**Sealed two-finger parallel gripper for robot arms**

**Who needs it and why**
- Users who load machines in washdown cells, plating lines and foundries. Water, splash and grit get into open grippers and stop them.

**What it is**
- A pneumatic gripper with two parallel jaws. Users bolt their own fingers to it.

**Performance**
- 13 mm of travel a jaw
- 550 N a jaw at 6 bar, at mid-stroke
- 5 kg workpiece held by friction at 6 bar, oily steel on steel (0.1)
- Finger tips up to 100 mm from the jaw axis, at up to 8 bar
- Opens and closes within 0.4 s

**Air and safety**
- Supply 4 to 8 bar, 6 nominal; it must still open at 4 bar.
- The robot's valve rests on the closing side, and its holding valve traps that air if the supply fails.
- If all pressure is lost, a 2 kg part at rest must stay held by friction.

**Size and mass**
- Closed: at most 175 mm long, 65 mm wide and 105 mm high
- At most 2.4 kg

**Environment**
- IP67 when mounted on the robot. The adapter plate can carry air, vent and purge lines, purge at up to 0.5 bar.

**Must fit**
- Robot plate: four M6 on 80 x 44 mm, with 9 mm centring sleeves
- Fingers: four M4 on 14 x 20 mm, and two 5 mm H7 pin holes 20 mm apart
- M7 x 1 air fittings
- 24 V magnetic switches for 3 mm round slots, reporting "gripped" and "open"

**Business**
- 400 a year
- A premium product: buyers pay for life and tightness before price.
- Processes and suppliers are open.

---

**550 N a jaw from a narrow body**

The brief fixes the force, the travel and the box, so I start with where the air acts. A piston behind each jaw, the two tied by a rack and pinion, is the obvious layout. But each side then needs about 28 mm of jaw in its seal, 50 mm of guide and 13 mm of stroke. That is 182 mm for both before any piston or end wall, and the limit is 175. So the cylinder goes under the jaws, and one piston moves both through a wedge. This also keeps the jaws in step.

At 45 degrees the wedge gives 1 mm of jaw for 1 mm of piston. A steeper wedge with a 2:1 ratio would halve the piston area but needs 26 mm of stroke. The extra 13 mm takes a 95 mm body to 108, over the limit. I stay at 45 degrees. The wedge carries T-shaped hooks in sloping slots, so it pulls the jaws shut as well as pushing them open.

The piston is oval, 60 x 44 mm. Its area is 16 x 44 + π x 44²/4 = 2,225 mm², or 2,111 mm² on the closing side, where the 12 mm rod takes its share. A round bore of equal area is 53.2 mm. In a body at the full 65 mm width its wall is 5.9 mm. The face seal takes 3.1 mm of that and the switch slot 2.7 mm, so less than 0.5 mm of metal is left between them. The oval fits in 58 mm.

Closing thrust at 6 bar is 0.6 x 2,111 = 1,267 N. Springs add about 440 N at mid-stroke, and I allow 140 N for seal drag. With 70 percent efficiency in the hooks and guides, each jaw gets (1,267 + 440 - 140) x 0.7 / 2 = 548 N. Both allowances need a test.

**What holds when the air goes**

Four coil springs above the piston push it toward closed. They give 330 N together with the jaws shut and 550 N with them open. I would like them to hold the full 5 kg. At a friction of 0.1 that takes 490 N of grip. The air has already closed the jaws on the part, so when it goes, friction resists their opening and 490 N of spring would do. But if such springs gain 550 - 330 = 220 N on opening, as these do, they reach 710 N. At 4 bar the piston lifts with 0.4 x 2,225 = 890 N, and 890 - 710 - 140 = 40 N is too little to spare while the drag is a guess. The chosen springs leave 890 - 550 - 140 = 200 N. The rated part therefore depends on the trapped air, or on fingers that reach under it.

The springs are 68.5 mm long when free and only 14 mm across, so deep pockets in piston and housing guide both ends.

**Fingers that pry at the guide**

Jaw force at 8 bar is 550 x 8/6 = 733 N. At a tip 100 mm off the axis that makes 73 N m on each jaw. The worst place is fully open, when about 35 mm of the jaw still bears in the housing. With three ribs a side, six strips of 3.96 mm share the load: 6 x 73,300 / (23.8 x 35²) = 15 MPa, and about a tenth more for the grease pockets. One rib a side would see 45 MPa on anodised aluminium, so I pay for three. The inner jaws are case-hardened 16MnCr5, ground to suit the guide. To spare the anodising, their ribs run out in ramps and the sole in a chamfer, and grease pockets cut through every rib.

The same moment tries to open the joint between the inner jaw and the part outside it. Two M6 screws give about 17 kN. A flat joint 21.5 mm high would gape at 17,000 x 21.5/6 = 61 N m, which is too little. I relieve the middle 13 mm, so the joint bears on one pad above the screws and one below. Even tipping about a pad's inner edge, with the finger's pull taken off the clamp, it holds (17,000 - 733) x 6.5 = 106 N m.

**Keeping the water out**

A rib-guided jaw can't be sealed well round its own outline. So each jaw is two pieces: the ribbed slide inside, and a round stainless jaw, 32 mm in diameter, that passes through a triple-lip FKM ring. The ring sits in a separate end section, which lets the guide be milled straight through the housing. The end section's bore clears the jaw by 0.25 mm all round and carries no jaw load.

Two round jaws moving 13 mm displace 2 x 804 x 13 = 21 cm³ a stroke. A closed channel would suck water past the lips, so a passage leads from it down to the mounting face, and the adapter plate pipes that to a dry place or to purge air. Every flat joint has a 1.5 mm cord in a 1.1 mm groove. The least certain spot is behind each end section, where a horseshoe of cord butts against the top gasket in a drop of sealant.

**Making 400 a year**

At this number a casting die would be spread over few parts, and the guide, bore and joints would still need milling. So the body is milled from solid aluminium and hard anodised: 7075 for the housing, which holds the guide, and 6061 for barrel and end sections. The barrel is separate because its bore needs polishing to Ra 0.4, which is easy in a piece open at both ends. Only the two lip seals need moulds of their own. O-rings, cord, guide strip, screws, dowels, magnet and switches are bought.

**Air, switches and assembly**

The M7 ports are on the front. Drillings run on to plugged ports in the base, for users who want no hoses. The switches sit in two round slots in the front. A hexagon post on the piston carries the magnet up to them, and their leads run down the slots and out through a notch in the bottom cover.

The inner jaws slide onto the wedge on the bench, and the three enter the guide as one. The barrel follows. With the base up, the springs and piston go in, and the wedge screw, reached through the open top, catches the rod and draws the piston in against the springs without a press. Then come bottom cover, round jaws, end sections, top plate and switches. For service, the fingers, the top plate and then the end sections come off without opening the cylinder, which gives access to the jaw seals.

**Against the brief**

- Travel: met. The 0.12 mm of hook play costs 0.17 mm at the jaw, so a piston stroke of 13 mm would fall 0.2 mm short. The ledge therefore stops the piston at 13.3 mm: 13.3 - 0.17 = 13.13 mm, which leaves 0.13 mm for tolerances.
- 550 N a jaw: to be tested. I work out 548 N at mid-stroke and 510 N nearly closed. Purge air at 0.5 bar pushes each jaw outward with 0.05 x 804 = 40 N. That leaves 508 N and 470 N, so with full purge the force is missed. That stays open: the piston needs about 200 mm² more area, or the buyer must accept less force.
- 5 kg at 6 bar: held by calculation, but short of margin with long fingers, and to be tested. Guide friction leaves an estimated 380 N at a 100 mm tip, so 2 x 0.1 x 380 = 76 N against 49 N. Nearly closed it is about 70 N. On a moving arm twice the weight is usual, 98 N. Short fingers just reach it, with 2 x 0.1 x 510 = 102 N nearly closed. The longest don't, so with them the manual limits the arm to 2 m/s², stops included: 5 x (9.8 + 2) = 59 N against 70 N. Purge air at 0.5 bar takes 2 x 0.1 x 40 = 8 N off the friction. The longest fingers then keep 62 N, too close to 59 to count on with an estimated friction, and short ones have 94 N and fall just short of twice the weight. The buyer hasn't agreed to the arm limit yet; without it, or with full purge, long fingers must reach under the part.
- 100 mm fingers at 8 bar: not shown yet. I work out about 17 MPa in the guide and a joint good for 106 N m against 73, but a quarter less clamp from tightening scatter leaves 78. The screws' tension has to be measured, and the guide ribs' bending and fatigue worked out.
- 0.4 s cycle: to be tested. A stroke takes 30 cm³ of air in 0.2 s, about 1 litre a second of free air at 6 bar.
- Opening at 4 bar: 200 N to spare by calculation; to be tested, since the drag is an allowance.
- 2 kg without pressure: met by calculation for a part at rest, and to be tested. Nearly closed, the springs push with 330 N and friction keeps the jaws from giving way, so at least 0.1 x 330 = 33 N holds the part against 20 N. If a knock shifts the part and the jaws have to follow, friction works against the springs. They then give (330 - 140) x 0.7 = 133 N, or about 133 x 380/550 = 92 N at a 100 mm tip, enough for 0.9 kg. The manual therefore forbids moving the arm or reaching under the part until the air is back. To stop the arm itself takes a pressure switch, which isn't in the model yet.
- Size: met, at 157 x 58.6 x 95.2 mm over jaws, switches and screw heads, against 175 x 65 x 105 mm.
- Mass: estimated at 2.1 kg; to be weighed.
- IP67 and resistance to plating splash: to be tested. Strong acids and alkalis eat anodising, so the buyer must name the baths and cleaners, and the body may need another coating. The rating holds only with the base port piped.
- Robot plate, fingers and fittings: met, with M6 on 80 x 44 mm and 9 mm sleeve seats, M4 on 14 x 20 mm, 5 mm H7 holes 20 mm apart, and M7 x 1 ports. The switches fit their slots; their signals are to be tested.
- Cost: not costed.
- Life: open. The buyer must name the cycles, and spring fatigue and the wear of seals and guide be checked against them.

Three trade-offs remain. Guide play of 0.08 mm lets an open jaw's 100 mm tip rock 0.23 mm either way before it grips. The springs work up to about 900 MPa, with a thin fatigue margin, so they are made of valve-spring wire and shot-peened. The magnet gives an estimated 4 mT at switches that trip at 3.

design.py (build123d, millimetres) builds the pieces and their assembly, and ends with product, the parts list, where each made piece names the folder of its shop programs. Its other words: bodies: what moves as one, the first standing still; joins: how the copies of a body hold; joints: a tree, each at 0 in the pose drawn; flexible: thin and springy; stops: copies that meet at the end of a range; loops: pins that close a linkage; springs: their two ends; cables: drawn only; order: each copy with the way it comes from, and how far; show: about six seconds of the product at work; stands: false if it is held, hung or bolted down; mounted: what a wall, door or bench holds; along: threaded on before the wire is fixed; part_of: the larger machine; in_place: wound, tied or threaded where it sits; yearly: how many are made in a year; spec: the ratings, loads, sizes and flows of such a product; drives: what moves each axis; tools: tool points with their payload. Part 1 of 2:

FILE: design.py
"""Sealed two-finger parallel gripper, pneumatic, with closing springs.

An oval piston lifts a wedge whose two 45 degree hooks drive the jaws apart; air or the springs draw them shut.
Housing, extension and bottom cover share one datum, the middle of the mounting face. The jaws are drawn closed.
"""
import math
from collections import namedtuple

from build123d import *


Thread = namedtuple("Thread", "d pitch depth drilled")  # depths of the tap's tip, three pitches or more past the screw's, and of the core hole
Bore = namedtuple("Bore", "d depth")
UP, DOWN, FRONT, REAR, RIGHT, LEFT = (0, 0, 1), (0, 0, -1), (0, -1, 0), (0, 1, 0), (1, 0, 0), (-1, 0, 0)
ON_FLOOR = (Align.CENTER, Align.CENTER, Align.MIN)
HANGING = (Align.CENTER, Align.CENTER, Align.MAX)
SIDES = (1, -1)

# Body
BODY_L, BODY_W, HEIGHT = 100, 58, 93.5
FOOT_Z = 28  # the housing's feet stand on the extension's shoulders
STEP_L, STEP_H, STEP_PLAY = 68.2, 5.5, 0.2  # recess between the feet, in housing and extension alike
JOINT_Z = FOOT_Z + STEP_H
STEP_TOP_Z = JOINT_Z - 0.05  # the step stays 0.01 to 0.09 clear, so that the feet take the screws' force; both step heights hold 0.02
BEVEL = 5  # long top edges
EDGE, LEAD = 0.4, 0.3  # broken edges; lead-in of holes and spigots
EDGE_TOP_Z = 57  # the housing's upright edges are broken up to here
AXIS_Z = 72.3  # jaw axis
LABEL_AT, LABEL_L, LABEL_W, LABEL_DEPTH = (-30.3, 75.9), 24, 8, 0.5  # seat of the type label
STROKE = 13.3  # of the piston; the hooks' play takes 0.17 of it at each jaw

# Mounting: M5 from above, M6 from below or across
MOUNT_X, MOUNT_Y = 40, 22
MOUNT_SINK, MOUNT_HOLE = Bore(9, 31), 5.3
MOUNT_THREAD, MOUNT_CORE = Thread(6, 1, 16, FOOT_Z), 5.1  # the core lets an M5 pass
CENTRING = Bore(9, 2.5)  # H7 for 9 mm centring sleeves, in the base and the rear face
CROSS_Z, CROSS_SINK, CROSS_HOLE = 54.4, Bore(11, 18), 6.6

# Air
PORT_X, PORT_Z = 31, 40.4  # A on the right opens, B on the left closes
PORT = Thread(7, 1, 8, 10)  # M7 x 1 pneumatic port
SPARE_X, SPARE_Z, SPARE_SINK = 30.5, 12.4, Bore(7.5, 4)  # cross drilling to the lower chamber
SPARE = Thread(5, 0.8, 10.5, 12)
VENT_Z, VENT = 76, Thread(4, 0.7, 6.5, 8)  # port S, plugged; the guides are greased through it
VENT_HOLE = 2
RISER_X, RISER_Y, RISER_D = 29.8, -19.5, 2.5  # passages from A and B down to the base
PURGE_X, PURGE_Z, PURGE_MOUTH_DEPTH = 45.8, 58, 6  # second port S, in the mounting face: it leads up the right foot and opens behind the round jaw
FEED_D, FEED_B_DEPTH, FEED_SPARE_DEPTH = 3, 22, 18  # drillings behind the ports
NOTCH_D, NOTCH_W, NOTCH_A, NOTCH_B = 20, 3, (23, -8), (-23, -4.5)  # open the drillings to the chambers
NOTCH_A_TOP = 11.3  # below the piston seal's track
BASE_PORT = Thread(3, 0.5, 6, 6)  # hose-free ports in the base, sealed by O-rings in the robot's adapter plate

# Cylinder
BORE_L, BORE_W = 60, 44  # polished to Ra 0.4
BORE_RELIEF, RELIEF_Z, BORE_LEAD_ANGLE = 0.5, 11.5, 30  # the piston seal passes the air notch untouched and is led into the bore
CHAMBER_PLAY, CHAMBER_L, CEILING_Z = 0.4, 56.4, 43  # upper chamber in the housing
COVER_T, COVER_NOTCH_L, COVER_NOTCH_W, COVER_NOTCH_R = 5.4, 14, 2.6, 2
COVER_Z = STEP_H - COVER_T
SPIGOT_H, SPIGOT_PLAY = 2, 0.1
PISTON_Z = STEP_H + SPIGOT_H
PISTON_H, RIM_H, CROWN_L, PISTON_PLAY = 20.5, 16, 55.4, 0.5  # only band and seal touch the bore
PISTON_TOP = PISTON_Z + PISTON_H
LEDGE_Z = PISTON_Z + RIM_H + STROKE  # stops the piston's rim when the jaws are open
HUB_D, HUB_H, SKIRT_RELIEF, SKIRT_TOP = 22, 1, 1.5, 3  # let the air in under the piston
GROOVE_Z, GROOVE_W, GROOVE_DEPTH = 4.9, 4, 2.5  # piston seal; depth from the bore
BAND_Z, BAND_GROOVE_W, BAND_GROOVE_DEPTH = 9.7, 2.6, 1.6  # guide band, below the bore's top edge even when open; depth from the bore
BAND_W, BAND_T, BAND_GAP = 2.5, 1.55, 2  # strip for ISO 10766 grooves
PISTON_SINK, BOLT_HOLE = Bore(10.5, 8), 6.4

# Closing springs: 330 N together when closed, 550 N when open; 535 to 900 MPa, and 6.9 mm short of solid
SPRING_X, SPRING_Y, SPRING_D, SPRING_WIRE, SPRING_COILS, SPRING_FREE = 15, 8, 14, 1.8, 14, 68.5  # ends closed and ground
SPRING_SEAT_D, SPRING_FLOOR, SPRING_TOP_Z, SPRING_LEAD = 14.6, 2.5, 59, 0.5  # deep pockets guide both ends
SPRING_Z = PISTON_Z + SPRING_FLOOR
SPRING_L = SPRING_TOP_Z - SPRING_Z

# Guide: a T-rail with three ribs a side
FLOOR_Z, RAIL_W, CHANNEL_W, RAIL_PLAY = 61.5, 28, 20, 0.08
RAIL_H, RIB_T, RIB_GAP = 2 * (AXIS_Z - FLOOR_Z), 2.5, 3.3  # the outer ribs' thickness, and their distance from the middle one
MOUTH_W, MOUTH_Z = 15, 90  # the channel narrows over the jaws, to carry the top gasket's groove
SLIDE_L, SLIDE_W, SLIDE_TOP_Z, SLIDE_STEP_L = 50, 18.5, 89.5, 20  # inner jaw; its low end enters the end section
RAMP_L, RAMP_H = 1.5, 0.4
ROOT_R, ROOT_W, ROOT_H = 0.5, 0.6, 0.15  # roots of ribs and hooks keep their radius, and stay unground
GREASE_X, GREASE_D, GREASE_DEPTH = (-20, -34), 8, 2  # pockets through the ribs, open to every bearing face

# Wedge and rod
WEDGE_Z, WEDGE_L, WEDGE_W, WEDGE_H, NECK_W = 62, 67.5, 14, 17, 8.5
SLOPE = 45  # of the hooks: 1 mm of jaw travel for 1 mm of piston travel
CORE_N, LIP_N, HOOK_N, BACK_N = 15, 15.5, 20, 24.5  # sloping faces, square to the slope from the wedge's origin
HOOK_PLAY, SIDE_PLAY = 0.12, 0.3  # the hooks are ground to suit the hardened slots
ROD_D, ROD_PLAY, ROD_HOLE = 12, 0.05, 12.3  # pressing the bush in takes 0.02 of the play
ROD_LEAD_L, ROD_LEAD_ANGLE = 1.5, 20  # the top end's cone starts inside the rod ring's bore
PISTON_SOCKET, WEDGE_SOCKET, WEDGE_SINK = Bore(ROD_D, 6), Bore(ROD_D, 5), Bore(10.5, 9)  # H7 sockets take the rod's ends
NOSE_NOTCH = Bore(11, SLIDE_TOP_Z - WEDGE_Z - WEDGE_H)  # lets the wedge screw's head down between the closed jaws
ROD_Z = PISTON_TOP - PISTON_SOCKET.depth
ROD_L = WEDGE_Z + WEDGE_SOCKET.depth - ROD_Z
ROD_LOWER_THREAD, ROD_UPPER_THREAD = Thread(6, 1, 12, 13.6), Thread(6, 1, 25.5, 27.1)  # both blind: no air passes through the rod
BUSH, BUSH_PRESS, ROD_RING_SEAT = Bore(17, 14), 0.04, Bore(15.3, 16.6)  # depths from the chamber's ceiling

# Round jaw: four M4 and two 5 H7 holes take the finger
JAW_D, JAW_L, JAW_EDGE = 32, 28, 0.6
JAW_ROOM = 0.5  # to the housing when closed and to the end section when open: only the piston meets a stop
JAW_X = BODY_L / 2 + JAW_ROOM  # joint of inner and round jaw
JAW_SCREW_Y, JAW_SINK = 9, Bore(11.4, 7.5)
JAW_THREAD = Thread(6, 1, 13, 15)  # in the inner jaw
JAW_RELIEF_H, JAW_RELIEF_DEPTH = 13, 0.2
FINGER_Y, FINGER_Z, FINGER_THREAD, FINGER_PIN = 7, 10, Thread(4, 0.7, 9, 11.5), Bore(5, 6)
JAW_DOWEL_Z = 6
JAW_DOWELS = [(0, 0, k * JAW_DOWEL_Z) for k in SIDES]
FINGER_PINS = [(JAW_L, 0, k * FINGER_Z) for k in SIDES]
FINGER_SCREWS = [(JAW_L, j * FINGER_Y, k * FINGER_Z) for j in SIDES for k in SIDES]

# End section: a block of its own, whose joint with the housing runs on over the top
END_L, END_W, END_BOTTOM_Z, END_R = 27.5, 57, 50, 3
END_BORE, END_SINK_EDGE = 32.5, 0.2
POCKET_W, POCKET_H, POCKET_R, POCKET_DEPTH = RAIL_W + 2, RAIL_H + 2, 3, STROKE + 2 * JAW_ROOM  # room for the rails
SEAL_X, SEAL_GROOVE_W, SEAL_GROOVE_D = 21, 5, 37.6
END_SCREW_Y, END_UPPER_Z, END_LOWER_Z = 18, 90.3, 57.5
END_UPPER_SINK, END_LOWER_SINK, END_UPPER_HOLE, END_LOWER_HOLE = Bore(5, 11.3), Bore(6, 12), 2.9, 3.4
END_UPPER_THREAD, END_LOWER_THREAD = Thread(2.5, 0.45, 5.4, 6.1), Thread(3, 0.5, 6.7, 7.6)  # the front M3 opens into the cross hole, outside the seals
END_DOWEL_Y, END_DOWEL_Z, END_DOWEL_SINK = 22, 84, Bore(5, 12)
END_DOWEL_IN, KNOCK_OUT_D = 6.5, 3  # the dowels can be driven out from the end face

# Top plate
PLATE_L, PLATE_W, PLATE_T, PLATE_R = 120, 34, 1, 4
PLATE_SEAT, PLATE_PLAY = 0.6, 0.2  # the plate lands on the metal of its recess
PLATE_SCREW_X, PLATE_SCREW_Y, PLATE_HOLE = (-44, -14, 14, 44), 13.5, 3.4
PLATE_THREAD = Thread(3, 0.5, 6.8, 7.6)
LOW_HEAD_D, LOW_HEAD_H, PLATE_SCREW_L = 5.5, 1.3, 6
SEAT_Z = HEIGHT - PLATE_SEAT

# Screws and dowels of the base
TIE_X, TIE_Y, TIE_SINK, TIE_HOLE, TIE_THREAD = 42, 9, Bore(9.5, 17), 5.5, Thread(5, 0.8, 12, 14.5)
COVER_FRONT_X, COVER_REAR_X, COVER_SCREW_Y = 23.5, 26, 23.5  # unequal, so that the cover fits one way only
COVER_HOLE, COVER_SINK_D, COVER_THREAD = 4.5, 9.2, Thread(4, 0.7, 9.3, 11)
SUNK = 0.1  # plugs and countersunk heads stay below their face
DOWEL_D, DOWEL_L, DOWEL_IN = 4, 10, 6  # ISO 8734, m6; shut in at both ends
DOWEL_TIGHT, DOWEL_SLIP = 3.99, 4.04  # pressed into one piece, sliding in the other
DOWEL_ROOM = 0.5  # past the free end
DOWEL_SEAT, END_DOWEL_SEAT = (Bore(DOWEL_SLIP, DOWEL_L - pressed + DOWEL_ROOM) for pressed in (DOWEL_IN, END_DOWEL_IN))
FOOT_DOWELS = [(x, 0, FOOT_Z) for x in (38, -44)]  # unequal, so that the extension fits one way only
REAM_STOCK, REAM_ROOM = 0.2, 0.6  # a reamed hole is drilled so much smaller and deeper

# Seals: every flat joint has a round cord in a groove, squeezed by a quarter
CORD, CORD_DEPTH = 1.5, 1.1
GASKET_GROOVE_W, GASKET_L, GASKET_W, GASKET_R = 2, 108, 20, 3  # centre line of the top gasket, which runs on over the end sections
GASKET_Z = SEAT_Z - CORD_DEPTH
END_GASKET_R, END_GASKET_CORNER, END_GASKET_BEND = 18.2, 8.7, 6  # centre line from the jaw axis, its cut corners and their radius
GASKET_BUTT = 0.3  # the end gasket's tips press into the top gasket, each in a drop of sealant
FACE_LAND, FACE_GROOVE = 1, Bore(2.1, CORD_DEPTH)  # oval rings; the groove's width and depth
RISER_RING, RISER_RING_SEAT = (3, CORD), Bore(6.4, CORD_DEPTH)  # bore and cord
JAW_RING, JAW_RING_SEAT = (6, CORD), Bore(9.8, CORD_DEPTH)  # round each jaw screw, in the joint face
ROD_RING = (ROD_D, 2)
LIP_TIP, LIP_GAP, LIP_SHOULDER = 0.4, 0.2, 0.2  # each lip's flat, the gap between roots, and the step outside the outer roots
MIDDLE_LIP_GRIP = 0.1
JAW_SEAL_W, JAW_SEAL_BACK, JAW_SEAL_GRIP, JAW_SEAL_PRESS = 4.4, 1.9, 0.2, 0.2
PISTON_SEAL_W, PISTON_SEAL_BACK, PISTON_SEAL_GRIP = 3.8, 1.5, 0.25
WASHER_D, WASHER_WEB, WASHER_BORE, WASHER_T, WASHER_LIP = 10, 8, 6.7, 1, 0.15  # bonded seal M6

# Position sensing: the left switch is on within 3 mm of the grip point, the right one in the last 1.5 mm of opening
SLOT_X, SLOT_D, SLOT_MOUTH = 4.8, 3.3, 2.5  # round slots for 3 mm magnetic switches
SLOT_Y = -BODY_W / 2 + math.sqrt(SLOT_D**2 - SLOT_MOUTH**2) / 2
SWITCH_D, SWITCH_L, SWITCH_RIB_W, SWITCH_RIB_L, SWITCH_PROUD = 3.1, 12, 2.3, 9.3, 0.5
SWITCH_Z = (57.1, 65.4)  # lower ends: the left one reports a part gripped, the right one the jaws open
SWITCH_SCREW_D, SWITCH_SCREW_L, SWITCH_SCREW_Z = 1.6, 2.5, 10.6
LAMP_Z, LAMP_L, LAMP_W, LAMP_H = 3.9, 2.4, 1.2, 0.1  # the switch senses behind its lamp
LEAD_D, LEAD_SLEEVE_L = 1.8, 4.3
MAGNET_D, MAGNET_L, GLUE_GAP = 3, 8, 0.05  # 4 mT at switches that trip at 3
POST_Y, POST_AF, POST_L, POST_HOLE = -18.8, 5, 30.5, 6.5  # hexagon post that lifts the magnet to the switches, and its well
POST_MOUTH_L, POST_MOUTH_DEPTH = 9.5, 8  # the post has room until the bore has squared the piston up
POST_STUD_L, POST_RELIEF, POST_THREAD = 5, Bore(2.3, 1.5), Thread(3, 0.5, 6.5, 7.3)  # screwed into the piston's crown
POST_HOLE_Z = PISTON_TOP + POST_L + STROKE + 0.5


def four(x, y, z):
    return [(i * x, j * y, z) for i in SIDES for j in SIDES]


def on_front(x, z, y=-BODY_W / 2):
    return [(i * x, y, z) for i in SIDES]


def on_end(x, y, z):
    return [(x, j * y, z) for j in SIDES]


def risers(z):
    return [(i * RISER_X, RISER_Y, z) for i in SIDES]


def plate_screws(z):
    return [(x, j * PLATE_SCREW_Y, z) for x in PLATE_SCREW_X for j in SIDES]


def cover_screws(z):
    return on_front(COVER_FRONT_X, z, -COVER_SCREW_Y) + on_front(COVER_REAR_X, z, COVER_SCREW_Y)


def ribs(play=0):
    """Underside and top of each rib of the guide, from the jaw axis."""
    outer = RAIL_H / 2
    middle = outer - RIB_T - RIB_GAP
    return [(low + play / 2, high - play / 2) for low, high in ((-outer, RIB_T - outer), (-middle, middle), (outer - RIB_T, outer))]


def bearing_faces():
    """Height of each face of the jaw's ribs, from the sole upward, and whether it looks up (1) or down (-1)."""
    return [(z, way) for rib in ribs(RAIL_PLAY) for z, way in zip(rib, (-1, 1))]


def hole(spots, out, d, depth, lead=0):
    """Holes that start at spots, on a face that looks toward out."""
    with Locations(*[Plane(spot, z_dir=out) for spot in spots]):
        Cylinder(d / 2, depth, align=HANGING, mode=Mode.SUBTRACT)
        if lead:
            Cone(d / 2, d / 2 + lead, lead, align=HANGING, mode=Mode.SUBTRACT)


def tapped(spots, out, thread, lead=0):
    hole(spots, out, thread.d - thread.pitch, thread.drilled)
    hole(spots, out, thread.d, thread.depth, lead)


def reamed(spots, out, d, depth, lead=LEAD):
    hole(spots, out, round(d - REAM_STOCK, 1), depth + REAM_ROOM)
    hole(spots, out, d, depth, lead)


def oval(z, grow=0, length=BORE_L):
    """The bore's outline at height z, grown all round."""
    with BuildSketch(Plane.XY.offset(z), mode=Mode.PRIVATE) as outline:
        SlotOverall(length + 2 * grow, BORE_W + 2 * grow)
    return outline.sketch


def face_groove(z):
    return oval(z, FACE_LAND + FACE_GROOVE.d) - oval(z, FACE_LAND)


def oval_bevel(z0, grow0, z1, grow1):
    loft([oval(z0, grow0), oval(z1, grow1)], ruled=True, mode=Mode.SUBTRACT)


def at_height(part, z):
    return part.edges().filter_by_position(Axis.Z, z - 0.001, z + 0.001).filter_by(Plane.XY)


def slope_plane(origin=(0, 0, 0), side=1):
    """Across a hook: y runs square to the slope, outward and up."""
    a = math.radians(SLOPE)
    return Plane(origin, x_dir=(0, side, 0), z_dir=(side * math.cos(a), 0, -math.sin(a)))


def band(low, high, width, across=0, mode=Mode.ADD):
    """A rectangle in the current sketch, between two heights."""
    with Locations((across, (low + high) / 2)):
        Rectangle(width, high - low, mode=mode)


def top_gasket_line(z, x=0, grow=0):
    """The area inside the top gasket's centre line, grown all round."""
    with BuildSketch(Plane.XY.offset(z), mode=Mode.PRIVATE) as outline, Locations((x, 0)):
        RectangleRounded(GASKET_L + 2 * grow, GASKET_W + 2 * grow, GASKET_R + grow)
    return outline.sketch


def top_gasket_groove(z, x=0):
    return top_gasket_line(z, x, GASKET_GROOVE_W / 2) - top_gasket_line(z, x, -GASKET_GROOVE_W / 2)


def end_gasket_line(beyond=0):
    """A horseshoe round the jaw axis, whose tips rise at 45 degrees to the floor of the top gasket's groove, or beyond it."""
    r, tip_y, tip_z = END_GASKET_R, GASKET_W / 2 - beyond, GASKET_Z - AXIS_Z + beyond
    half = [(tip_y, tip_z), (r, tip_z + tip_y - r), (r, END_GASKET_CORNER - r), (r - END_GASKET_CORNER, -r)]
    with BuildLine(mode=Mode.PRIVATE) as line:
        FilletPolyline(*half, *[(-y, z) for y, z in reversed(half)], radius=END_GASKET_BEND)
    return line.wire()


def make_housing():
    with BuildPart() as housing:
        with Locations((0, 0, FOOT_Z)):
            Box(BODY_L, BODY_W, HEIGHT - FOOT_Z, align=ON_FLOOR)
        chamfer(at_height(housing, HEIGHT).filter_by(Axis.X), BEVEL)
        with Locations((0, 0, FOOT_Z)):
            Box(STEP_L, BODY_W, STEP_H, align=ON_FLOOR, mode=Mode.SUBTRACT)
        with Locations(*four(BODY_L / 2, BODY_W / 2, FOOT_Z)):
            Box(EDGE * math.sqrt(2), EDGE * math.sqrt(2), EDGE_TOP_Z - FOOT_Z, rotation=(0, 0, 45), align=ON_FLOOR, mode=Mode.SUBTRACT)

        # Guide and plate seat, from end to end
        with BuildSketch(Plane.YZ):
            for low, high in ribs():
                band(AXIS_Z + low, AXIS_Z + high, RAIL_W)
            band(FLOOR_Z, MOUTH_Z, CHANNEL_W)
            band(FLOOR_Z, HEIGHT, MOUTH_W)
            band(SEAT_Z, HEIGHT, PLATE_W + PLATE_PLAY)
        extrude(amount=BODY_L / 2, both=True, mode=Mode.SUBTRACT)
        extrude(top_gasket_groove(SEAT_Z), CORD_DEPTH, dir=DOWN, mode=Mode.SUBTRACT)
        tapped(plate_screws(SEAT_Z), UP, PLATE_THREAD)

        # Upper chamber, spring pockets, rod bore and the magnet post's well
        grow, rod = CHAMBER_PLAY / 2, [(0, 0, CEILING_Z)]
        extrude(oval(JOINT_Z, grow), LEDGE_Z - JOINT_Z, mode=Mode.SUBTRACT)
        extrude(oval(JOINT_Z, grow, CHAMBER_L - CHAMBER_PLAY), CEILING_Z - JOINT_Z, mode=Mode.SUBTRACT)
        oval_bevel(JOINT_Z, grow + LEAD, JOINT_Z + LEAD, grow)
        hole(four(SPRING_X, SPRING_Y, CEILING_Z), DOWN, SPRING_SEAT_D, SPRING_TOP_Z - CEILING_Z, lead=SPRING_LEAD)
        hole(rod, DOWN, *BUSH, lead=LEAD)
        hole(rod, DOWN, *ROD_RING_SEAT)
        hole(rod, DOWN, ROD_HOLE, FLOOR_Z - CEILING_Z)
        hole([(0, POST_Y, CEILING_Z)], DOWN, POST_HOLE, POST_HOLE_Z - CEILING_Z)
        with BuildSketch(Plane.XY.offset(CEILING_Z)), Locations((0, POST_Y)):
            SlotOverall(POST_MOUTH_L, POST_HOLE)
        extrude(amount=POST_MOUTH_DEPTH, mode=Mode.SUBTRACT)

        # Air
        tapped(on_front(PORT_X, PORT_Z), FRONT, PORT, lead=EDGE)
        hole([(-PORT_X, -BODY_W / 2, PORT_Z)], FRONT, FEED_D, FEED_B_DEPTH)
        hole([(*NOTCH_B, PORT_Z + NOTCH_W / 2)], UP, NOTCH_D, NOTCH_W)
        hole(risers(JOINT_Z), DOWN, RISER_D, PORT_Z - JOINT_Z)
        hole([(PURGE_X, 0, FOOT_Z)], DOWN, FEED_D, PURGE_Z - FOOT_Z)
        hole([(BODY_L / 2, 0, PURGE_Z)], RIGHT, FEED_D, PURGE_MOUTH_DEPTH)
        tapped([(0, -BODY_W / 2, VENT_Z)], FRONT, VENT)
        hole([(0, -BODY_W / 2, VENT_Z)], FRONT, VENT_HOLE, (BODY_W - RAIL_W) / 2)

        # Mounting holes
        hole(four(MOUNT_X, MOUNT_Y, HEIGHT), UP, *MOUNT_SINK)
        hole(four(MOUNT_X, MOUNT_Y, HEIGHT), UP, MOUNT_HOLE, HEIGHT - FOOT_Z)
        hole(on_front(MOUNT_X, CROSS_Z), FRONT, *CROSS_SINK, lead=EDGE)
        hole(on_front(MOUNT_X, CROSS_Z), FRONT, CROSS_HOLE, BODY_W)
        hole(on_front(MOUNT_X, CROSS_Z, BODY_W / 2), REAR, *CENTRING, lead=LEAD)

        # Screws and dowels of the extension and the end sections
        tapped(four(TIE_X, TIE_Y, FOOT_Z), DOWN, TIE_THREAD)
        reamed(FOOT_DOWELS, DOWN, DOWEL_TIGHT, DOWEL_IN)
        for out in (RIGHT, LEFT):
            x = out[0] * BODY_L / 2
            tapped(on_end(x, END_SCREW_Y, END_UPPER_Z), out, END_UPPER_THREAD)
            tapped(on_end(x, END_SCREW_Y, END_LOWER_Z), out, END_LOWER_THREAD)
            reamed(on_end(x, END_DOWEL_Y, END_DOWEL_Z), out, *END_DOWEL_SEAT)

        # Switch slots and label seat
        hole(on_front(SLOT_X, HEIGHT, SLOT_Y), UP, SLOT_D, HEIGHT - JOINT_Z)
        with BuildSketch(Plane.XZ.offset(BODY_W / 2)), Locations(LABEL_AT):
            SlotOverall(LABEL_L, LABEL_W)
        extrude(amount=-LABEL_DEPTH, mode=Mode.SUBTRACT)
    return housing.part


def make_extension():
    """The cylinder barrel."""
    with BuildPart() as extension:
        with BuildSketch(Plane.XZ):
            band(0, FOOT_Z, BODY_L)
            band(FOOT_Z, STEP_TOP_Z, STEP_L - STEP_PLAY)
        extrude(amount=BODY_W / 2, both=True)
        chamfer(extension.faces().filter_by(Axis.Y).edges().filter_by_position(Axis.Z, 1, JOINT_Z), EDGE)
        with Locations(*on_front(BODY_L / 2, FOOT_Z, 0), *on_front((STEP_L - STEP_PLAY) / 2, STEP_TOP_Z, 0)):
            Box(EDGE * math.sqrt(2), BODY_W, EDGE * math.sqrt(2), rotation=(0, 45, 0), mode=Mode.SUBTRACT)
        Box(STEP_L, BODY_W, STEP_H, align=ON_FLOOR, mode=Mode.SUBTRACT)

        # Bore and face seals
        extrude(oval(STEP_H), FOOT_Z, mode=Mode.SUBTRACT)
        extrude(oval(STEP_H, BORE_RELIEF), RELIEF_Z - STEP_H, mode=Mode.SUBTRACT)
        oval_bevel(STEP_H, BORE_RELIEF + LEAD, STEP_H + LEAD, BORE_RELIEF)
        oval_bevel(RELIEF_Z, BORE_RELIEF, RELIEF_Z + BORE_RELIEF / math.tan(math.radians(BORE_LEAD_ANGLE)), 0)
        oval_bevel(STEP_TOP_Z - LEAD, 0, STEP_TOP_Z, LEAD)
        extrude(face_groove(STEP_TOP_Z), FACE_GROOVE.depth, dir=DOWN, mode=Mode.SUBTRACT)

        # Air
        hole(risers(STEP_TOP_Z), UP, RISER_D, FOOT_Z)
        hole(risers(STEP_TOP_Z), UP, *RISER_RING_SEAT)
        spare = [(SPARE_X, -BODY_W / 2, SPARE_Z)]
        hole(spare, FRONT, *SPARE_SINK)
        tapped(spare, FRONT, SPARE)
        hole(spare, FRONT, FEED_D, FEED_SPARE_DEPTH)
        hole([(*NOTCH_A, NOTCH_A_TOP)], UP, NOTCH_D, NOTCH_W)
        hole([(PURGE_X, 0, FOOT_Z)], UP, RISER_D, FOOT_Z)
        hole([(PURGE_X, 0, FOOT_Z)], UP, *RISER_RING_SEAT)
        tapped([(PURGE_X, 0, 0)], DOWN, BASE_PORT)

        # Mounting holes, screws, dowels and switch slots
        tapped(four(MOUNT_X, MOUNT_Y, 0), DOWN, MOUNT_THREAD)
        hole(four(MOUNT_X, MOUNT_Y, 0), DOWN, MOUNT_CORE, FOOT_Z)
        hole(four(MOUNT_X, MOUNT_Y, 0), DOWN, *CENTRING, lead=LEAD)
        hole(four(TIE_X, TIE_Y, 0), DOWN, *TIE_SINK)
        hole(four(TIE_X, TIE_Y, 0), DOWN, TIE_HOLE, FOOT_Z)
        reamed(FOOT_DOWELS, UP, *DOWEL_SEAT)
        tapped(cover_screws(STEP_H), DOWN, COVER_THREAD)
        hole(on_front(SLOT_X, JOINT_Z, SLOT_Y), UP, SLOT_D, FOOT_Z)
    return extension.part


def cover_outline():
    with BuildSketch(mode=Mode.PRIVATE) as outline:
        Rectangle(STEP_L - STEP_PLAY, BODY_W)
        with Locations((0, -BODY_W / 2)):  # way out for the switch leads
            RectangleRounded(COVER_NOTCH_L, 2 * COVER_NOTCH_W, COVER_NOTCH_R, mode=Mode.SUBTRACT)
    return outline.sketch


def make_bottom_cover():
    with BuildPart() as cover:
        extrude(Pos(0, 0, COVER_Z) * cover_outline(), COVER_T, dir=UP)
        extrude(oval(STEP_H, BORE_RELIEF - SPIGOT_PLAY / 2), SPIGOT_H)
        chamfer(at_height(cover, PISTON_Z), EDGE)
        extrude(face_groove(STEP_H), FACE_GROOVE.depth, dir=DOWN, mode=Mode.SUBTRACT)
        hole(risers(STEP_H), UP, *RISER_RING_SEAT)
        tapped(risers(COVER_Z), DOWN, BASE_PORT)
        hole(cover_screws(COVER_Z), DOWN, COVER_HOLE, COVER_T, lead=(COVER_SINK_D - COVER_HOLE) / 2)
    return cover.part


def end_outline():
    with BuildSketch(mode=Mode.PRIVATE) as outline:
        band(END_BOTTOM_Z - AXIS_Z, HEIGHT - AXIS_Z, END_W)
        fillet(outline.vertices().group_by(Axis.Y)[0], END_R)
        chamfer(outline.vertices().group_by(Axis.Y)[-1], BEVEL - (BODY_W - END_W) / 2)
    return outline.sketch


END_HOLES = (  # y, height over the jaw axis, counterbore, its broken edge, diameter
    (END_SCREW_Y, END_UPPER_Z - AXIS_Z, END_UPPER_SINK, END_SINK_EDGE, END_UPPER_HOLE),
    (END_SCREW_Y, END_LOWER_Z - AXIS_Z, END_LOWER_SINK, 0, END_LOWER_HOLE),
    (END_DOWEL_Y, END_DOWEL_Z - AXIS_Z, END_DOWEL_SINK, END_SINK_EDGE, KNOCK_OUT_D),
)


def make_end_section():
    """Origin on the jaw axis in the joint face; x runs outward."""
    gasket_groove = Face(end_gasket_line().offset_2d(GASKET_GROOVE_W / 2))
    with BuildPart() as end:
        extrude(Plane.YZ * end_outline(), END_L, dir=RIGHT)
        chamfer(end.faces().sort_by(Axis.X)[-1].edges(), EDGE)

        hole([(END_L, 0, 0)], RIGHT, END_BORE, END_L, lead=LEAD)
        hole([(SEAL_X, 0, 0)], LEFT, SEAL_GROOVE_D, SEAL_GROOVE_W)
        hole([(0, 0, 0)], LEFT, END_BORE, POCKET_DEPTH, lead=LEAD)
        with BuildSketch(Plane.YZ):
            RectangleRounded(POCKET_W, POCKET_H, POCKET_R)
        extrude(amount=POCKET_DEPTH, mode=Mode.SUBTRACT)
        extrude(Plane.YZ * gasket_groove, CORD_DEPTH, dir=RIGHT, mode=Mode.SUBTRACT)
        with BuildSketch(Plane.XY.offset(HEIGHT - AXIS_Z)), Locations((-BODY_L / 2, 0)):
            RectangleRounded(PLATE_L + PLATE_PLAY, PLATE_W + PLATE_PLAY, PLATE_R)
        extrude(amount=-PLATE_SEAT, mode=Mode.SUBTRACT)
        extrude(top_gasket_groove(SEAT_Z - AXIS_Z, -BODY_L / 2), CORD_DEPTH, dir=DOWN, mode=Mode.SUBTRACT)

        for y, z, sink, edge, d in END_HOLES:
            hole(on_end(END_L, y, z), RIGHT, *sink, lead=edge)
            hole(on_end(END_L, y, z), RIGHT, d, END_L)
        reamed(on_end(0, END_DOWEL_Y, END_DOWEL_Z - AXIS_Z), LEFT, DOWEL_TIGHT, END_DOWEL_IN)
    return end.part


def make_top_plate():
    with BuildPart() as plate:
        with BuildSketch():
            RectangleRounded(PLATE_L, PLATE_W, PLATE_R)
            with Locations(*plate_screws(0)):
                Circle(PLATE_HOLE / 2, mode=Mode.SUBTRACT)
        extrude(amount=PLATE_T)
    return plate.part


def cord_along(path):
    with BuildSketch(Plane(path @ 0, z_dir=path % 0), mode=Mode.PRIVATE) as section:
        Circle(CORD / 2)
    sweep(section.sketch, path)


def make_top_gasket():
    """A round O-ring as it lies in its long groove."""
    with BuildPart() as gasket:
        cord_along(top_gasket_line(0).wire())
    return gasket.part


def make_end_gasket():
    """A length of round cord as it lies in its groove; its tips are trimmed just proud of the top gasket's groove."""
    with BuildPart() as gasket:
        cord_along(end_gasket_line(CORD))
        split(bisect_by=Plane.XZ.offset(AXIS_Z - GASKET_Z - GASKET_BUTT))
    return gasket.part


def wedge_outline():
    a, reach = math.radians(SLOPE), BACK_N - HOOK_PLAY / 2
    foot, crown = reach / math.sin(a), (reach - WEDGE_H * math.cos(a)) / math.sin(a)
    with BuildSketch(mode=Mode.PRIVATE) as outline:
        Polygon((-foot, 0), (foot, 0), (crown, WEDGE_H), (-crown, WEDGE_H), align=None)
        Rectangle(WEDGE_L, 2 * WEDGE_H, mode=Mode.INTERSECT)
    return outline.sketch


def make_wedge():
    """Origin in the middle of the underside. The clipped tips and the chamfered flanks lead the hooks into their slots."""
    hook = HOOK_N + HOOK_PLAY / 2
    with BuildPart() as wedge:
        extrude(Plane.XZ * wedge_outline(), WEDGE_W / 2, both=True)
        chamfer(wedge.faces().filter_by(Axis.Y).edges(), EDGE)
        for side in SIDES:  # grooves for the jaws' lips
            with BuildSketch(slope_plane(side=side)) as grooves:
                for j in SIDES:
                    band(CORE_N, hook, WEDGE_W, j * (NECK_W + WEDGE_W) / 2)
                    band(CORE_N, hook - ROOT_H, WEDGE_W, j * ((NECK_W + WEDGE_W) / 2 - ROOT_W))
                fillet(grooves.vertices().sort_by(lambda corner: abs(corner.X))[:4], ROOT_R)
            extrude(amount=WEDGE_L / 2, both=True, mode=Mode.SUBTRACT)
        hole([(0, 0, 0)], DOWN, *WEDGE_SOCKET, lead=LEAD)
        hole([(0, 0, WEDGE_H)], UP, *WEDGE_SINK)
        hole([(0, 0, WEDGE_H)], UP, BOLT_HOLE, WEDGE_H)
    return wedge.part


WEDGE_IN_JAW = (-JAW_X, 0, WEDGE_Z - AXIS_Z)  # the wedge's origin as the closed inner jaw sees it


def make_inner_jaw():
    """Origin on the jaw axis in the outer face."""
    shoulder, flank = (RAIL_H - RAIL_PLAY) / 2, (RAIL_W - RAIL_PLAY) / 2
    sole, top = -shoulder, SLIDE_TOP_Z - AXIS_Z
    with BuildPart() as jaw:
        with BuildSketch(Plane.YZ) as section:
            band(sole, top, SLIDE_W)
            for low, high in ribs(RAIL_PLAY):
                band(low, high, 2 * flank)
                band(max(low - ROOT_H, sole), high + ROOT_H, SLIDE_W + 2 * ROOT_W)
            fillet([v for v in section.vertices() if math.isclose(abs(v.X), SLIDE_W / 2) and abs(v.Y) < shoulder + ROOT_R], ROOT_R)
        extrude(amount=-SLIDE_L)
        with Locations((0, 0, shoulder + ROOT_H + ROOT_R)):
            Box(2 * SLIDE_STEP_L, RAIL_W, RAIL_H, align=ON_FLOOR, mode=Mode.SUBTRACT)

        # Lead-ins and grease pockets of the ribs
        chamfer(at_height(jaw, sole), EDGE)
        with Locations(*on_end(-SLIDE_L, flank, sole), *on_end(0, flank, sole)):
            Box(EDGE * math.sqrt(2), EDGE * math.sqrt(2), RAIL_H, rotation=(0, 0, 45), align=ON_FLOOR, mode=Mode.SUBTRACT)
        for j in SIDES:
            with BuildSketch(Plane.XZ.offset(j * (SLIDE_W / 2 + ROOT_W))):
                for z, way in bearing_faces()[1:]:
                    for x, inward in ((-SLIDE_L, 1), (0, -1)):
                        Polygon(*[(x, z), (x, z - way * RAMP_H), (x + inward * RAMP_L, z)][:: way * inward], align=None)
            extrude(amount=flank, dir=(0, -j, 0), mode=Mode.SUBTRACT)
        grease_y = (RAIL_W + GREASE_D) / 2 - GREASE_DEPTH
        hole([(x, j * grease_y, shoulder) for x in GREASE_X for j in SIDES], UP, GREASE_D, RAIL_H)

        with BuildSketch(slope_plane(WEDGE_IN_JAW)):
            band(0, LIP_N, WEDGE_W + SIDE_PLAY)
            band(LIP_N, HOOK_N, NECK_W + SIDE_PLAY)
            band(HOOK_N, BACK_N, WEDGE_W + SIDE_PLAY)
        extrude(amount=SLIDE_L, both=True, mode=Mode.SUBTRACT)
        hole([(-JAW_X, 0, top)], UP, *NOSE_NOTCH)

        tapped(on_end(0, JAW_SCREW_Y, 0), RIGHT, JAW_THREAD)
        reamed(JAW_DOWELS, RIGHT, DOWEL_TIGHT, DOWEL_IN)
    return jaw.part


def make_round_jaw():
    """Origin in the middle of the back face; x runs outward."""
    with BuildPart() as jaw:
        with BuildSketch(Plane.YZ):
            Circle(JAW_D / 2)
        extrude(amount=JAW_L)
        chamfer(jaw.edges().filter_by(GeomType.CIRCLE), JAW_EDGE)
        hole(on_end(JAW_L, JAW_SCREW_Y, 0), RIGHT, *JAW_SINK)
        fillet(jaw.edges().filter_by(GeomType.CIRCLE).group_by(Axis.X)[2], ROOT_R)
        hole(on_end(JAW_L, JAW_SCREW_Y, 0), RIGHT, BOLT_HOLE, JAW_L)
        tapped(FINGER_SCREWS, RIGHT, FINGER_THREAD)
        reamed(FINGER_PINS, RIGHT, *FINGER_PIN, lead=0)
        reamed(JAW_DOWELS, LEFT, *DOWEL_SEAT)
        Box(2 * JAW_RELIEF_DEPTH, JAW_D, JAW_RELIEF_H, mode=Mode.SUBTRACT)
        hole(on_end(0, JAW_SCREW_Y, 0), LEFT, *JAW_RING_SEAT)
    return jaw.part


def make_piston():
    """Origin in the middle of the hub's underside."""
    with BuildPart() as piston:
        extrude(oval(SKIRT_TOP, -PISTON_PLAY / 2), RIM_H - SKIRT_TOP)
        extrude(oval(RIM_H, -PISTON_PLAY / 2, CROWN_L + PISTON_PLAY), PISTON_H - RIM_H)
        chamfer(at_height(piston, PISTON_H), LEAD)
        extrude(oval(HUB_H, -SKIRT_RELIEF), SKIRT_TOP - HUB_H)
        Cylinder(HUB_D / 2, HUB_H, align=ON_FLOOR)
        for z, width, depth in ((GROOVE_Z, GROOVE_W, GROOVE_DEPTH), (BAND_Z, BAND_GROOVE_W, BAND_GROOVE_DEPTH)):
            extrude(oval(z) - oval(z, -depth), width, dir=UP, mode=Mode.SUBTRACT)
        hole(four(SPRING_X, SPRING_Y, PISTON_H), UP, SPRING_SEAT_D, PISTON_H - SPRING_FLOOR, lead=SPRING_LEAD)
        hole([(0, 0, PISTON_H)], UP, *PISTON_SOCKET, lead=LEAD)
        hole([(0, 0, 0)], DOWN, *PISTON_SINK)
        hole([(0, 0, 0)], DOWN, BOLT_HOLE, PISTON_H)
        tapped([(0, POST_Y, PISTON_H)], UP, POST_THREAD)
    return piston.part


def make_guide_band():
    """A length of strip as it lies in its groove."""
    with BuildPart() as strip:
        extrude(oval(0, BAND_T - BAND_GROOVE_DEPTH) - oval(0, -BAND_GROOVE_DEPTH), BAND_W, dir=UP)
        with Locations((0, BORE_W / 2, 0)):
            Box(BAND_GAP, 4 * BAND_T, BAND_W, align=ON_FLOOR, mode=Mode.SUBTRACT)
    return strip.part


def make_piston_rod():
    r, cone = (ROD_D - ROD_PLAY) / 2, ROD_LEAD_L * math.tan(math.radians(ROD_LEAD_ANGLE))
    with BuildPart() as rod:
        with BuildSketch(Plane.XZ):
            Polygon((0, 0), (r - LEAD, 0), (r, LEAD), (r, ROD_L - ROD_LEAD_L), (r - cone, ROD_L), (0, ROD_L), align=None)
        revolve(axis=Axis.Z)
        tapped([(0, 0, 0)], DOWN, ROD_LOWER_THREAD)
        tapped([(0, 0, ROD_L)], UP, ROD_UPPER_THREAD, lead=LEAD)
    return rod.part


def make_magnet_post():
    with BuildPart() as post:
        with BuildSketch():
            RegularPolygon(POST_AF / 2, 6, major_radius=False)
        extrude(amount=POST_L)
        with Locations((0, 0, POST_L)):  # chamfer to the flats
            Cone(POST_AF / 2 + POST_L, POST_AF / 2, POST_L, align=HANGING, mode=Mode.INTERSECT)
        Cylinder(POST_RELIEF.d / 2, POST_RELIEF.depth, align=HANGING)
        with Locations((0, 0, -POST_RELIEF.depth)):
            Cylinder(POST_THREAD.d / 2, POST_STUD_L - POST_RELIEF.depth, align=HANGING)
        chamfer(at_height(post, -POST_STUD_L), LEAD)
        hole([(0, 0, POST_L)], UP, MAGNET_D + GLUE_GAP, MAGNET_L)
    return post.part


def make_rod_bush():
    """The top end goes in first; the rod enters from below."""
    with BuildPart() as bush:
        Cylinder((BUSH.d + BUSH_PRESS) / 2, BUSH.depth, align=ON_FLOOR)
        chamfer(at_height(bush, BUSH.depth), LEAD)
        hole([(0, 0, 0)], DOWN, ROD_D, BUSH.depth, lead=LEAD)
    return bush.part


def make_spring():
    with BuildPart() as spring:
        Cylinder(SPRING_D / 2, SPRING_L, align=ON_FLOOR)
        Cylinder(SPRING_D / 2 - SPRING_WIRE, SPRING_L, align=ON_FLOOR, mode=Mode.SUBTRACT)
    return spring.part


def triple_lip(back, root, face, grip, width):
    """Section (radius, height) of a ring that runs on face. The outer lips lean toward their ends and bend; the middle one barely touches."""
    way, base = math.copysign(1, face - root), (width - 2 * LIP_SHOULDER - 2 * LIP_GAP) / 3
    points = [(root, width), (back, width), (back, 0), (root, 0)]
    for k in (-1, 0, 1):
        root_z, tip_z = width / 2 + k * (base + LIP_GAP), width / 2 + k * (width - LIP_TIP) / 2
        tip = face + way * (grip if k else MIDDLE_LIP_GRIP)
        points += [(root, root_z - base / 2), (tip, tip_z - LIP_TIP / 2), (tip, tip_z + LIP_TIP / 2), (root, root_z + base / 2)]
    return points


JAW_SEAL_BACK_R = SEAL_GROOVE_D / 2 + JAW_SEAL_PRESS
PISTON_SEAL_BACK_R = BORE_W / 2 - GROOVE_DEPTH


def make_jaw_seal():
    with BuildPart() as seal:
        with BuildSketch(Plane.XZ):
            Polygon(*triple_lip(JAW_SEAL_BACK_R, JAW_SEAL_BACK_R - JAW_SEAL_BACK, JAW_D / 2, JAW_SEAL_GRIP, JAW_SEAL_W), align=None)
        revolve(axis=Axis.Z)
    return seal.part


def round_the_oval(section):
    """Carries a section (radius, height) round the bore's two ends and two straights."""
    straight = BORE_L - BORE_W
    with BuildPart(mode=Mode.PRIVATE) as ring:
        for turn in (0, 180):
            face = Rot(0, 0, turn) * Pos(straight / 2, 0, 0) * Rot(0, 0, -90) * (Plane.XZ * section)
            way = math.cos(math.radians(turn))
            revolve(face.faces(), Axis((way * straight / 2, 0, 0), UP), 180)
            extrude(face.faces(), straight, dir=(-way, 0, 0))
    return ring.part


def make_piston_seal():
    with BuildSketch() as section:
        Polygon(*triple_lip(PISTON_SEAL_BACK_R, PISTON_SEAL_BACK_R + PISTON_SEAL_BACK, BORE_W / 2, PISTON_SEAL_GRIP, PISTON_SEAL_W), align=None)
    return round_the_oval(section.sketch)


def make_face_ring():
    """A round O-ring as it lies in the oval groove."""
    with BuildSketch() as section, Locations((BORE_W / 2 + FACE_LAND + FACE_GROOVE.d / 2, 0)):
        Circle(CORD / 2)
    return round_the_oval(section.sketch)


def make_o_ring(bore, cord):
    with BuildPart() as ring:
        Torus((bore + cord) / 2, cord / 2)
    return ring.part


def socket(z, across, depth):
    with BuildSketch(Plane.XY.offset(z), mode=Mode.PRIVATE) as hexagon:
        RegularPolygon(across / 2, 6, major_radius=False)
    extrude(hexagon.sketch, depth, dir=DOWN, mode=Mode.SUBTRACT)


def make_cap_screw(d, length, head_d, head_h, key):
    with BuildPart() as screw:
        Cylinder(head_d / 2, head_h, align=ON_FLOOR)
        chamfer(at_height(screw, head_h), head_h / 10)
        Cylinder(d / 2, length, align=HANGING)
        chamfer(at_height(screw, -length), d / 10)
        socket(head_h, key, 0.55 * d)
    return screw.part


def make_countersunk_screw(d, length, head_d, key):
    with BuildPart() as screw:
        Cone(d / 2, head_d / 2, (head_d - d) / 2, align=HANGING)
        Cylinder(d / 2, length, align=HANGING)
        chamfer(at_height(screw, -length), d / 10)
        socket(0, key, 0.45 * d)
    return screw.part


def make_set_screw(d, length, key):
    with BuildPart() as screw:
        Cylinder(d / 2, length, align=HANGING)
        chamfer(at_height(screw, -length), d / 8)
        socket(0, key, 0.4 * length)
    return screw.part


def make_pin(d, length):
    """Dowel or rod magnet."""
    with BuildPart() as pin:
        Cylinder(d / 2, length, align=ON_FLOOR)
        chamfer(pin.edges().filter_by(GeomType.CIRCLE), d / 15)
    return pin.part


def make_washer_ring():
    with BuildPart() as ring:
        Cylinder(WASHER_D / 2, WASHER_T, align=ON_FLOOR)
        Cylinder(WASHER_WEB / 2, WASHER_T, align=ON_FLOOR, mode=Mode.SUBTRACT)
    return ring.part


def make_washer_lip():
    r, w = WASHER_BORE / 2, WASHER_WEB / 2
    half = [(r, 0.3 * WASHER_T), (r + (w - r) / 4, -WASHER_LIP), ((r + w) / 2, -WASHER_LIP), (w, 0)]
    with BuildPart() as lip:
        with BuildSketch(Plane.XZ):
            Polygon(*half, *[(x, WASHER_T - z) for x, z in reversed(half)], align=None)
        revolve(axis=Axis.Z)
    return lip.part


SWITCH_FACE = -BODY_W / 2 - SLOT_Y  # the body's front face, from the slot's axis


def make_switch():
    """Origin on the slot's axis where the lead leaves the case."""
    rib_face = SWITCH_FACE - SWITCH_PROUD
    with BuildPart() as switch:
        with BuildSketch():
            Circle(SWITCH_D / 2)
            band(-SWITCH_D, SWITCH_FACE, SWITCH_D, mode=Mode.SUBTRACT)
        extrude(amount=SWITCH_L)
        with BuildSketch():
            band(rib_face, 0, SWITCH_RIB_W)
        extrude(amount=SWITCH_RIB_L)
        chamfer(switch.faces().sort_by(Axis.Y)[0].edges(), LEAD)
        with BuildSketch(Plane.XZ.offset(-rib_face)), Locations((0, LAMP_Z)):
            SlotOverall(LAMP_L, LAMP_W, rotation=90)
        extrude(amount=LAMP_H)
        Cylinder(LEAD_D / 2, LEAD_SLEEVE_L, align=HANGING)
        hole([(0, SWITCH_FACE, SWITCH_SCREW_Z)], FRONT, SWITCH_SCREW_D, SWITCH_D)
    return switch.part


def facing(spot, out):
    """Puts a piece's z axis along out."""
    return Location(Plane(spot, z_dir=out))

ENDS = [Rot(0, 0, turn) * Pos(BODY_L / 2, 0, AXIS_Z) for turn in (180, 0)]  # left, right
JAW_SEATS = [end * Pos(JAW_ROOM, 0, 0) for end in ENDS]
SWITCHES = [(i * SLOT_X, SLOT_Y, z) for i, z in zip((-1, 1), SWITCH_Z)]
SWITCH_SCREW_Y = math.sqrt((SLOT_D / 2) ** 2 - (3 * SWITCH_SCREW_D / 8) ** 2) - SWITCH_SCREW_L  # its tip bears on the slot's back
WASHER_SEAT = facing((0, 0, PISTON_Z + PISTON_SINK.depth), DOWN)

if __name__ == "__main__":
    end_section, end_gasket, jaw_seal = make_end_section(), make_end_gasket(), make_jaw_seal()
    inner_jaw, round_jaw, spring, switch = make_inner_jaw(), make_round_jaw(), make_spring(), make_switch()
    face_ring, riser_ring, jaw_ring = make_face_ring(), make_o_ring(*RISER_RING), make_o_ring(*JAW_RING)
    dowel = make_pin(DOWEL_D, DOWEL_L)
    m6, m5 = make_cap_screw(6, 30, 10, 6, 5), make_cap_screw(5, 20, 8.5, 5, 4)
    m3, m25 = make_cap_screw(3, 20, 5.5, 3, 2.5), make_cap_screw(2.5, 20, 4.5, 2.5, 2)
    plate_screw = make_cap_screw(PLATE_THREAD.d, PLATE_SCREW_L, LOW_HEAD_D, LOW_HEAD_H, 2)
    cover_screw, base_plug = make_countersunk_screw(4, 12, 9, 2.5), make_set_screw(3, 4, 1.5)
    switch_screw = make_set_screw(SWITCH_SCREW_D, SWITCH_SCREW_L, 0.7)

    assembly = Compound(children=[
        make_housing(),  # Housing-1
        make_extension(),  # Extension-1
        make_bottom_cover(),  # Bottom cover-1
        *[end * end_section for end in ENDS],  # End section
        *[end * Location(Plane.YZ.offset(CORD_DEPTH / 2)) * end_gasket for end in ENDS],  # End gasket
        *[end * facing((SEAL_X + (SEAL_GROOVE_W - JAW_SEAL_W) / 2, 0, 0), RIGHT) * jaw_seal for end in ENDS],  # Jaw seal
        Pos(0, 0, SEAT_Z - CORD_DEPTH / 2) * make_top_gasket(),  # Top gasket-1
        Pos(0, 0, SEAT_Z) * make_top_plate(),  # Top plate-1
        Pos(0, 0, CEILING_Z) * make_rod_bush(),  # Rod bush-1
        Pos(0, 0, CEILING_Z + ROD_RING_SEAT.depth - ROD_RING[1] / 2) * make_o_ring(*ROD_RING),  # Rod ring-1
        *[Pos(0, 0, z - CORD_DEPTH / 2) * face_ring for z in (STEP_TOP_Z, STEP_H)],  # Face ring
        *[Pos(x, y, z - CORD_DEPTH / 2) * riser_ring for x, y, z in [*risers(STEP_TOP_Z), *risers(STEP_H), (PURGE_X, 0, FOOT_Z)]],  # Passage ring
        Pos(0, 0, WEDGE_Z) * make_wedge(),  # Wedge-1
        Pos(0, 0, WEDGE_Z + WEDGE_H - WEDGE_SINK.depth) * make_cap_screw(6, 25, 10, 6, 5),  # Wedge screw-1
        Pos(0, 0, ROD_Z) * make_piston_rod(),  # Piston rod-1
        Pos(0, 0, PISTON_Z) * make_piston(),  # Piston-1
        Pos(0, 0, PISTON_Z + GROOVE_Z + (GROOVE_W - PISTON_SEAL_W) / 2) * make_piston_seal(),  # Piston seal-1
        Pos(0, 0, PISTON_Z + BAND_Z + (BAND_GROOVE_W - BAND_W) / 2) * make_guide_band(),  # Guide band-1
        WASHER_SEAT * make_washer_ring(),  # Seal washer-1
        WASHER_SEAT * make_washer_lip(),  # Seal washer lip-1
        WASHER_SEAT * Pos(0, 0, WASHER_T) * make_cap_screw(6, 16, 10, 6, 5),  # Piston screw-1
        Pos(0, POST_Y, PISTON_TOP) * make_magnet_post(),  # Magnet post-1
        Pos(0, POST_Y, PISTON_TOP + POST_L - MAGNET_L) * make_pin(MAGNET_D, MAGNET_L),  # Magnet-1
        *[Pos(spot) * spring for spot in four(SPRING_X, SPRING_Y, SPRING_Z)],  # Spring
        *[jaw * inner_jaw for jaw in JAW_SEATS],  # Inner jaw
        *[jaw * round_jaw for jaw in JAW_SEATS],  # Round jaw
        *[jaw * facing((-DOWEL_IN, 0, k * JAW_DOWEL_Z), RIGHT) * dowel for jaw in JAW_SEATS for k in SIDES],  # Jaw dowel
        *[jaw * facing(spot, RIGHT) * jaw_ring for jaw in JAW_SEATS for spot in on_end(CORD_DEPTH / 2, JAW_SCREW_Y, 0)],  # Jaw ring
        *[jaw * facing(spot, RIGHT) * m6 for jaw in JAW_SEATS for spot in on_end(JAW_L - JAW_SINK.depth, JAW_SCREW_Y, 0)],  # Jaw screw
        *[end * facing(spot, LEFT) * dowel for end in ENDS for spot in on_end(END_DOWEL_IN, END_DOWEL_Y, END_DOWEL_Z - AXIS_Z)],  # End dowel
        *[end * facing(spot, RIGHT) * m25 for end in ENDS for spot in on_end(END_L - END_UPPER_SINK.depth, END_SCREW_Y, END_UPPER_Z - AXIS_Z)],  # Upper end screw
        *[end * facing(spot, RIGHT) * m3 for end in ENDS for spot in on_end(END_L - END_LOWER_SINK.depth, END_SCREW_Y, END_LOWER_Z - AXIS_Z)],  # Lower end screw
        *[facing((x, y, z + DOWEL_IN), DOWN) * dowel for x, y, z in FOOT_DOWELS],  # Foot dowel
        *[facing(spot, DOWN) * m5 for spot in four(TIE_X, TIE_Y, TIE_SINK.depth)],  # Extension screw
        *[facing(spot, DOWN) * cover_screw for spot in cover_screws(COVER_Z + SUNK)],  # Cover screw
        *[Pos(spot) * plate_screw for spot in plate_screws(SEAT_Z + PLATE_T)],  # Plate screw
        *[facing(spot, DOWN) * base_plug for spot in risers(COVER_Z + SUNK)],  # Base plug
        facing((SPARE_X, -BODY_W / 2 + SPARE_SINK.depth + SUNK, SPARE_Z), FRONT) * make_set_screw(5, 4, 2.5),  # Port plug-1
        facing((0, -BODY_W / 2 + SUNK, VENT_Z), FRONT) * make_set_screw(4, 4, 2),  # Vent plug-1
        *[Pos(spot) * switch for spot in SWITCHES],  # Switch
        *[Pos(spot) * facing((0, SWITCH_SCREW_Y, SWITCH_SCREW_Z), FRONT) * switch_screw for spot in SWITCHES],  # Switch screw
    ])


def copies(name, *numbers):
    return [f"{name}-{n}" for n in numbers]


def put(names, way, travel, **more):
    return {"put": names, "from": list(way), "travel": travel, **more}


def pair(n):
    """Numbers of the two copies at end n."""
    return 2 * n - 1, 2 * n


def jaw_body(n):
    return [f"Inner jaw-{n}", f"Round jaw-{n}"] + [c for name in ("Jaw dowel", "Jaw ring", "Jaw screw") for c in copies(name, *pair(n))]


def jaw_steps(n, out):
    return [
        put(copies("Jaw dowel", *pair(n)), out, 15),
        {"group": f"round jaw {n}", "steps": [{"put": [f"Round jaw-{n}"]}, put(copies("Jaw ring", *pair(n)), (-out[0], 0, 0), 10)]},
        put([f"@round jaw {n}"], out, 15),
        put(copies("Jaw screw", *pair(n)), out, 45),
    ]


def end_steps(n, out):
    back = (-out[0], 0, 0)
    return [
        {"group": f"end {n}", "steps": [
            {"put": [f"End section-{n}"]},
            put([f"Jaw seal-{n}"], out, 10),  # folded into its groove
            put(copies("End dowel", *pair(n)), back, 15),
            put([f"End gasket-{n}"], back, 10),
        ]},
        put([f"@end {n}"], out, 40),
        put(copies("Upper end screw", *pair(n)) + copies("Lower end screw", *pair(n)), out, 40),
    ]


BAR, MOST_BAR, PURGE_BAR, CYCLE_SECONDS = 6, 8, 0.5, 0.4
PAYLOAD_KG, JAW_FORCE, FINGER_L = 5, 550, 100  # 550 N a jaw at 6 bar and mid-stroke, with the springs; at the longest finger's tip friction leaves 380
PISTON_AREA = (BORE_L - BORE_W) * BORE_W + math.pi * (BORE_W**2 - ROD_D**2) / 4  # the closing side, the smaller one
THRUST, MOST_THRUST = (round(PISTON_AREA * bar / 10) for bar in (BAR, MOST_BAR))
GRIP_AT = STROKE / 2  # travel at which the left switch is set to report the part
OLIVE = "#5b5a46 anodised aluminium"
FKM = {"material": "rubber FKM", "finish": "black rubber"}
STAINLESS = {"material": "stainless steel 304", "finish": "stainless steel"}
DOWEL = {"bought": "hardened dowel pin 4 m6 x 10, stainless C1, ISO 8734", "material": "stainless steel 420", "finish": "stainless steel", "grams": 1}
WASHER = "bonded seal M6, 6.7 x 10 x 1, FKM"
SPRINGS = copies("Spring", 1, 2, 3, 4)
JAWS = (("left jaw", 1, LEFT), ("right jaw", 2, RIGHT))
HOOK_X = (HOOK_N + BACK_N) / 2 / math.sin(math.radians(SLOPE)) - WEDGE_H / 2

product = {
    "name": "Sealed two-finger parallel gripper",
    "yearly": 400,
    "pieces": {
        "Housing": {"folder": "housing", "material": "aluminium 7075-T6", "finish": OLIVE},
        "Extension": {"folder": "extension", "material": "aluminium 6061-T6", "finish": OLIVE},
        "End section": {"folder": "end_section", "material": "aluminium 6061-T6", "finish": OLIVE},
        "Bottom cover": {"folder": "bottom_cover", "material": "aluminium 6061-T6", "finish": "#2b2b2d anodised aluminium"},
        "Top plate": {"folder": "top_plate", **STAINLESS},
        "Wedge": {"folder": "wedge", "material": "case-hardening steel 16MnCr5", "finish": "ground steel"},
        "Inner jaw": {"folder": "inner_jaw", "material": "case-hardening steel 16MnCr5", "finish": "ground steel"},
        "Round jaw": {"folder": "round_jaw", "material": "stainless steel 420", "finish": "stainless steel"},
        "Piston": {"folder": "piston", "material": "aluminium 7075-T6", "finish": "aluminium",
                   "threads": [{"male": False, "d": POST_THREAD.d, "pitch": POST_THREAD.pitch, "from": [0, POST_Y, PISTON_H], "to": [0, POST_Y, PISTON_H - POST_THREAD.depth]}]},
        "Piston rod": {"folder": "piston_rod", "material": "stainless steel 420", "finish": "ground steel"},
        "Magnet post": {"folder": "magnet_post", "material": "aluminium 6061-T6", "finish": "aluminium",
                        "threads": [{"male": True, "d": POST_THREAD.d, "pitch": POST_THREAD.pitch, "from": [0, 0, -POST_RELIEF.depth], "to": [0, 0, -POST_STUD_L]}]},
        "Rod bush": {"folder": "rod_bush", "material": "phosphor bronze", "finish": "bronze"},
        "Spring": {"folder": "spring", "material": "spring steel", "finish": "blackened steel"},  # valve-spring wire, shot-peened
        # Seals, bore, guides and hooks are assembled with FKM-safe grease
        "Jaw seal": {"folder": "jaw_seal", **FKM},
        "Piston seal": {"folder": "piston_seal", **FKM},
        "Guide band": {"bought": "guide strip 2.5 x 1.55, carbon-filled PTFE, 158 long", "material": "PTFE", "finish": "black plastic", "grams": 1.3, "flexible": True},
        "Top gasket": {"bought": "O-ring 78 x 1.5, FKM", "grams": 0.8, **FKM},
        "End gasket": {"bought": "O-ring cord 1.5, FKM, 108 long", "grams": 0.35, **FKM},
        "Face ring": {"bought": "O-ring 56 x 1.5, FKM", "grams": 0.6, **FKM},
        "Passage ring": {"bought": "ORING 3x1.5", **FKM},
        "Jaw ring": {"bought": "ORING 6x1.5", **FKM},
        "Rod ring": {"bought": "ORING 12x2", **FKM},
        # Steel ring and rubber lip are one bought part, drawn as two pieces
        "Seal washer": {"bought": WASHER, "grams": 0.22, **STAINLESS},
        "Seal washer lip": {"bought": WASHER, "grams": 0.03, **FKM},
        # Every screw and the magnet post go in with medium threadlocker
        "Piston screw": {"bought": "ISO4762 M6x16", "finish": "blackened steel"},  # 6 N m
        "Wedge screw": {"bought": "ISO4762 M6x25", "finish": "blackened steel"},  # class 12.9, 14 N m
        "Jaw screw": {"bought": "ISO4762 M6x30", "material": "stainless steel 316", "finish": "stainless steel"},  # A4-80, 10 N m, 8.5 kN each
        "Extension screw": {"bought": "ISO4762 M5x20", **STAINLESS},
        "Lower end screw": {"bought": "ISO4762 M3x20", **STAINLESS},
        "Upper end screw": {"bought": "ISO4762 M2.5x20", **STAINLESS},
        "Cover screw": {"bought": "ISO10642 M4x12", **STAINLESS},
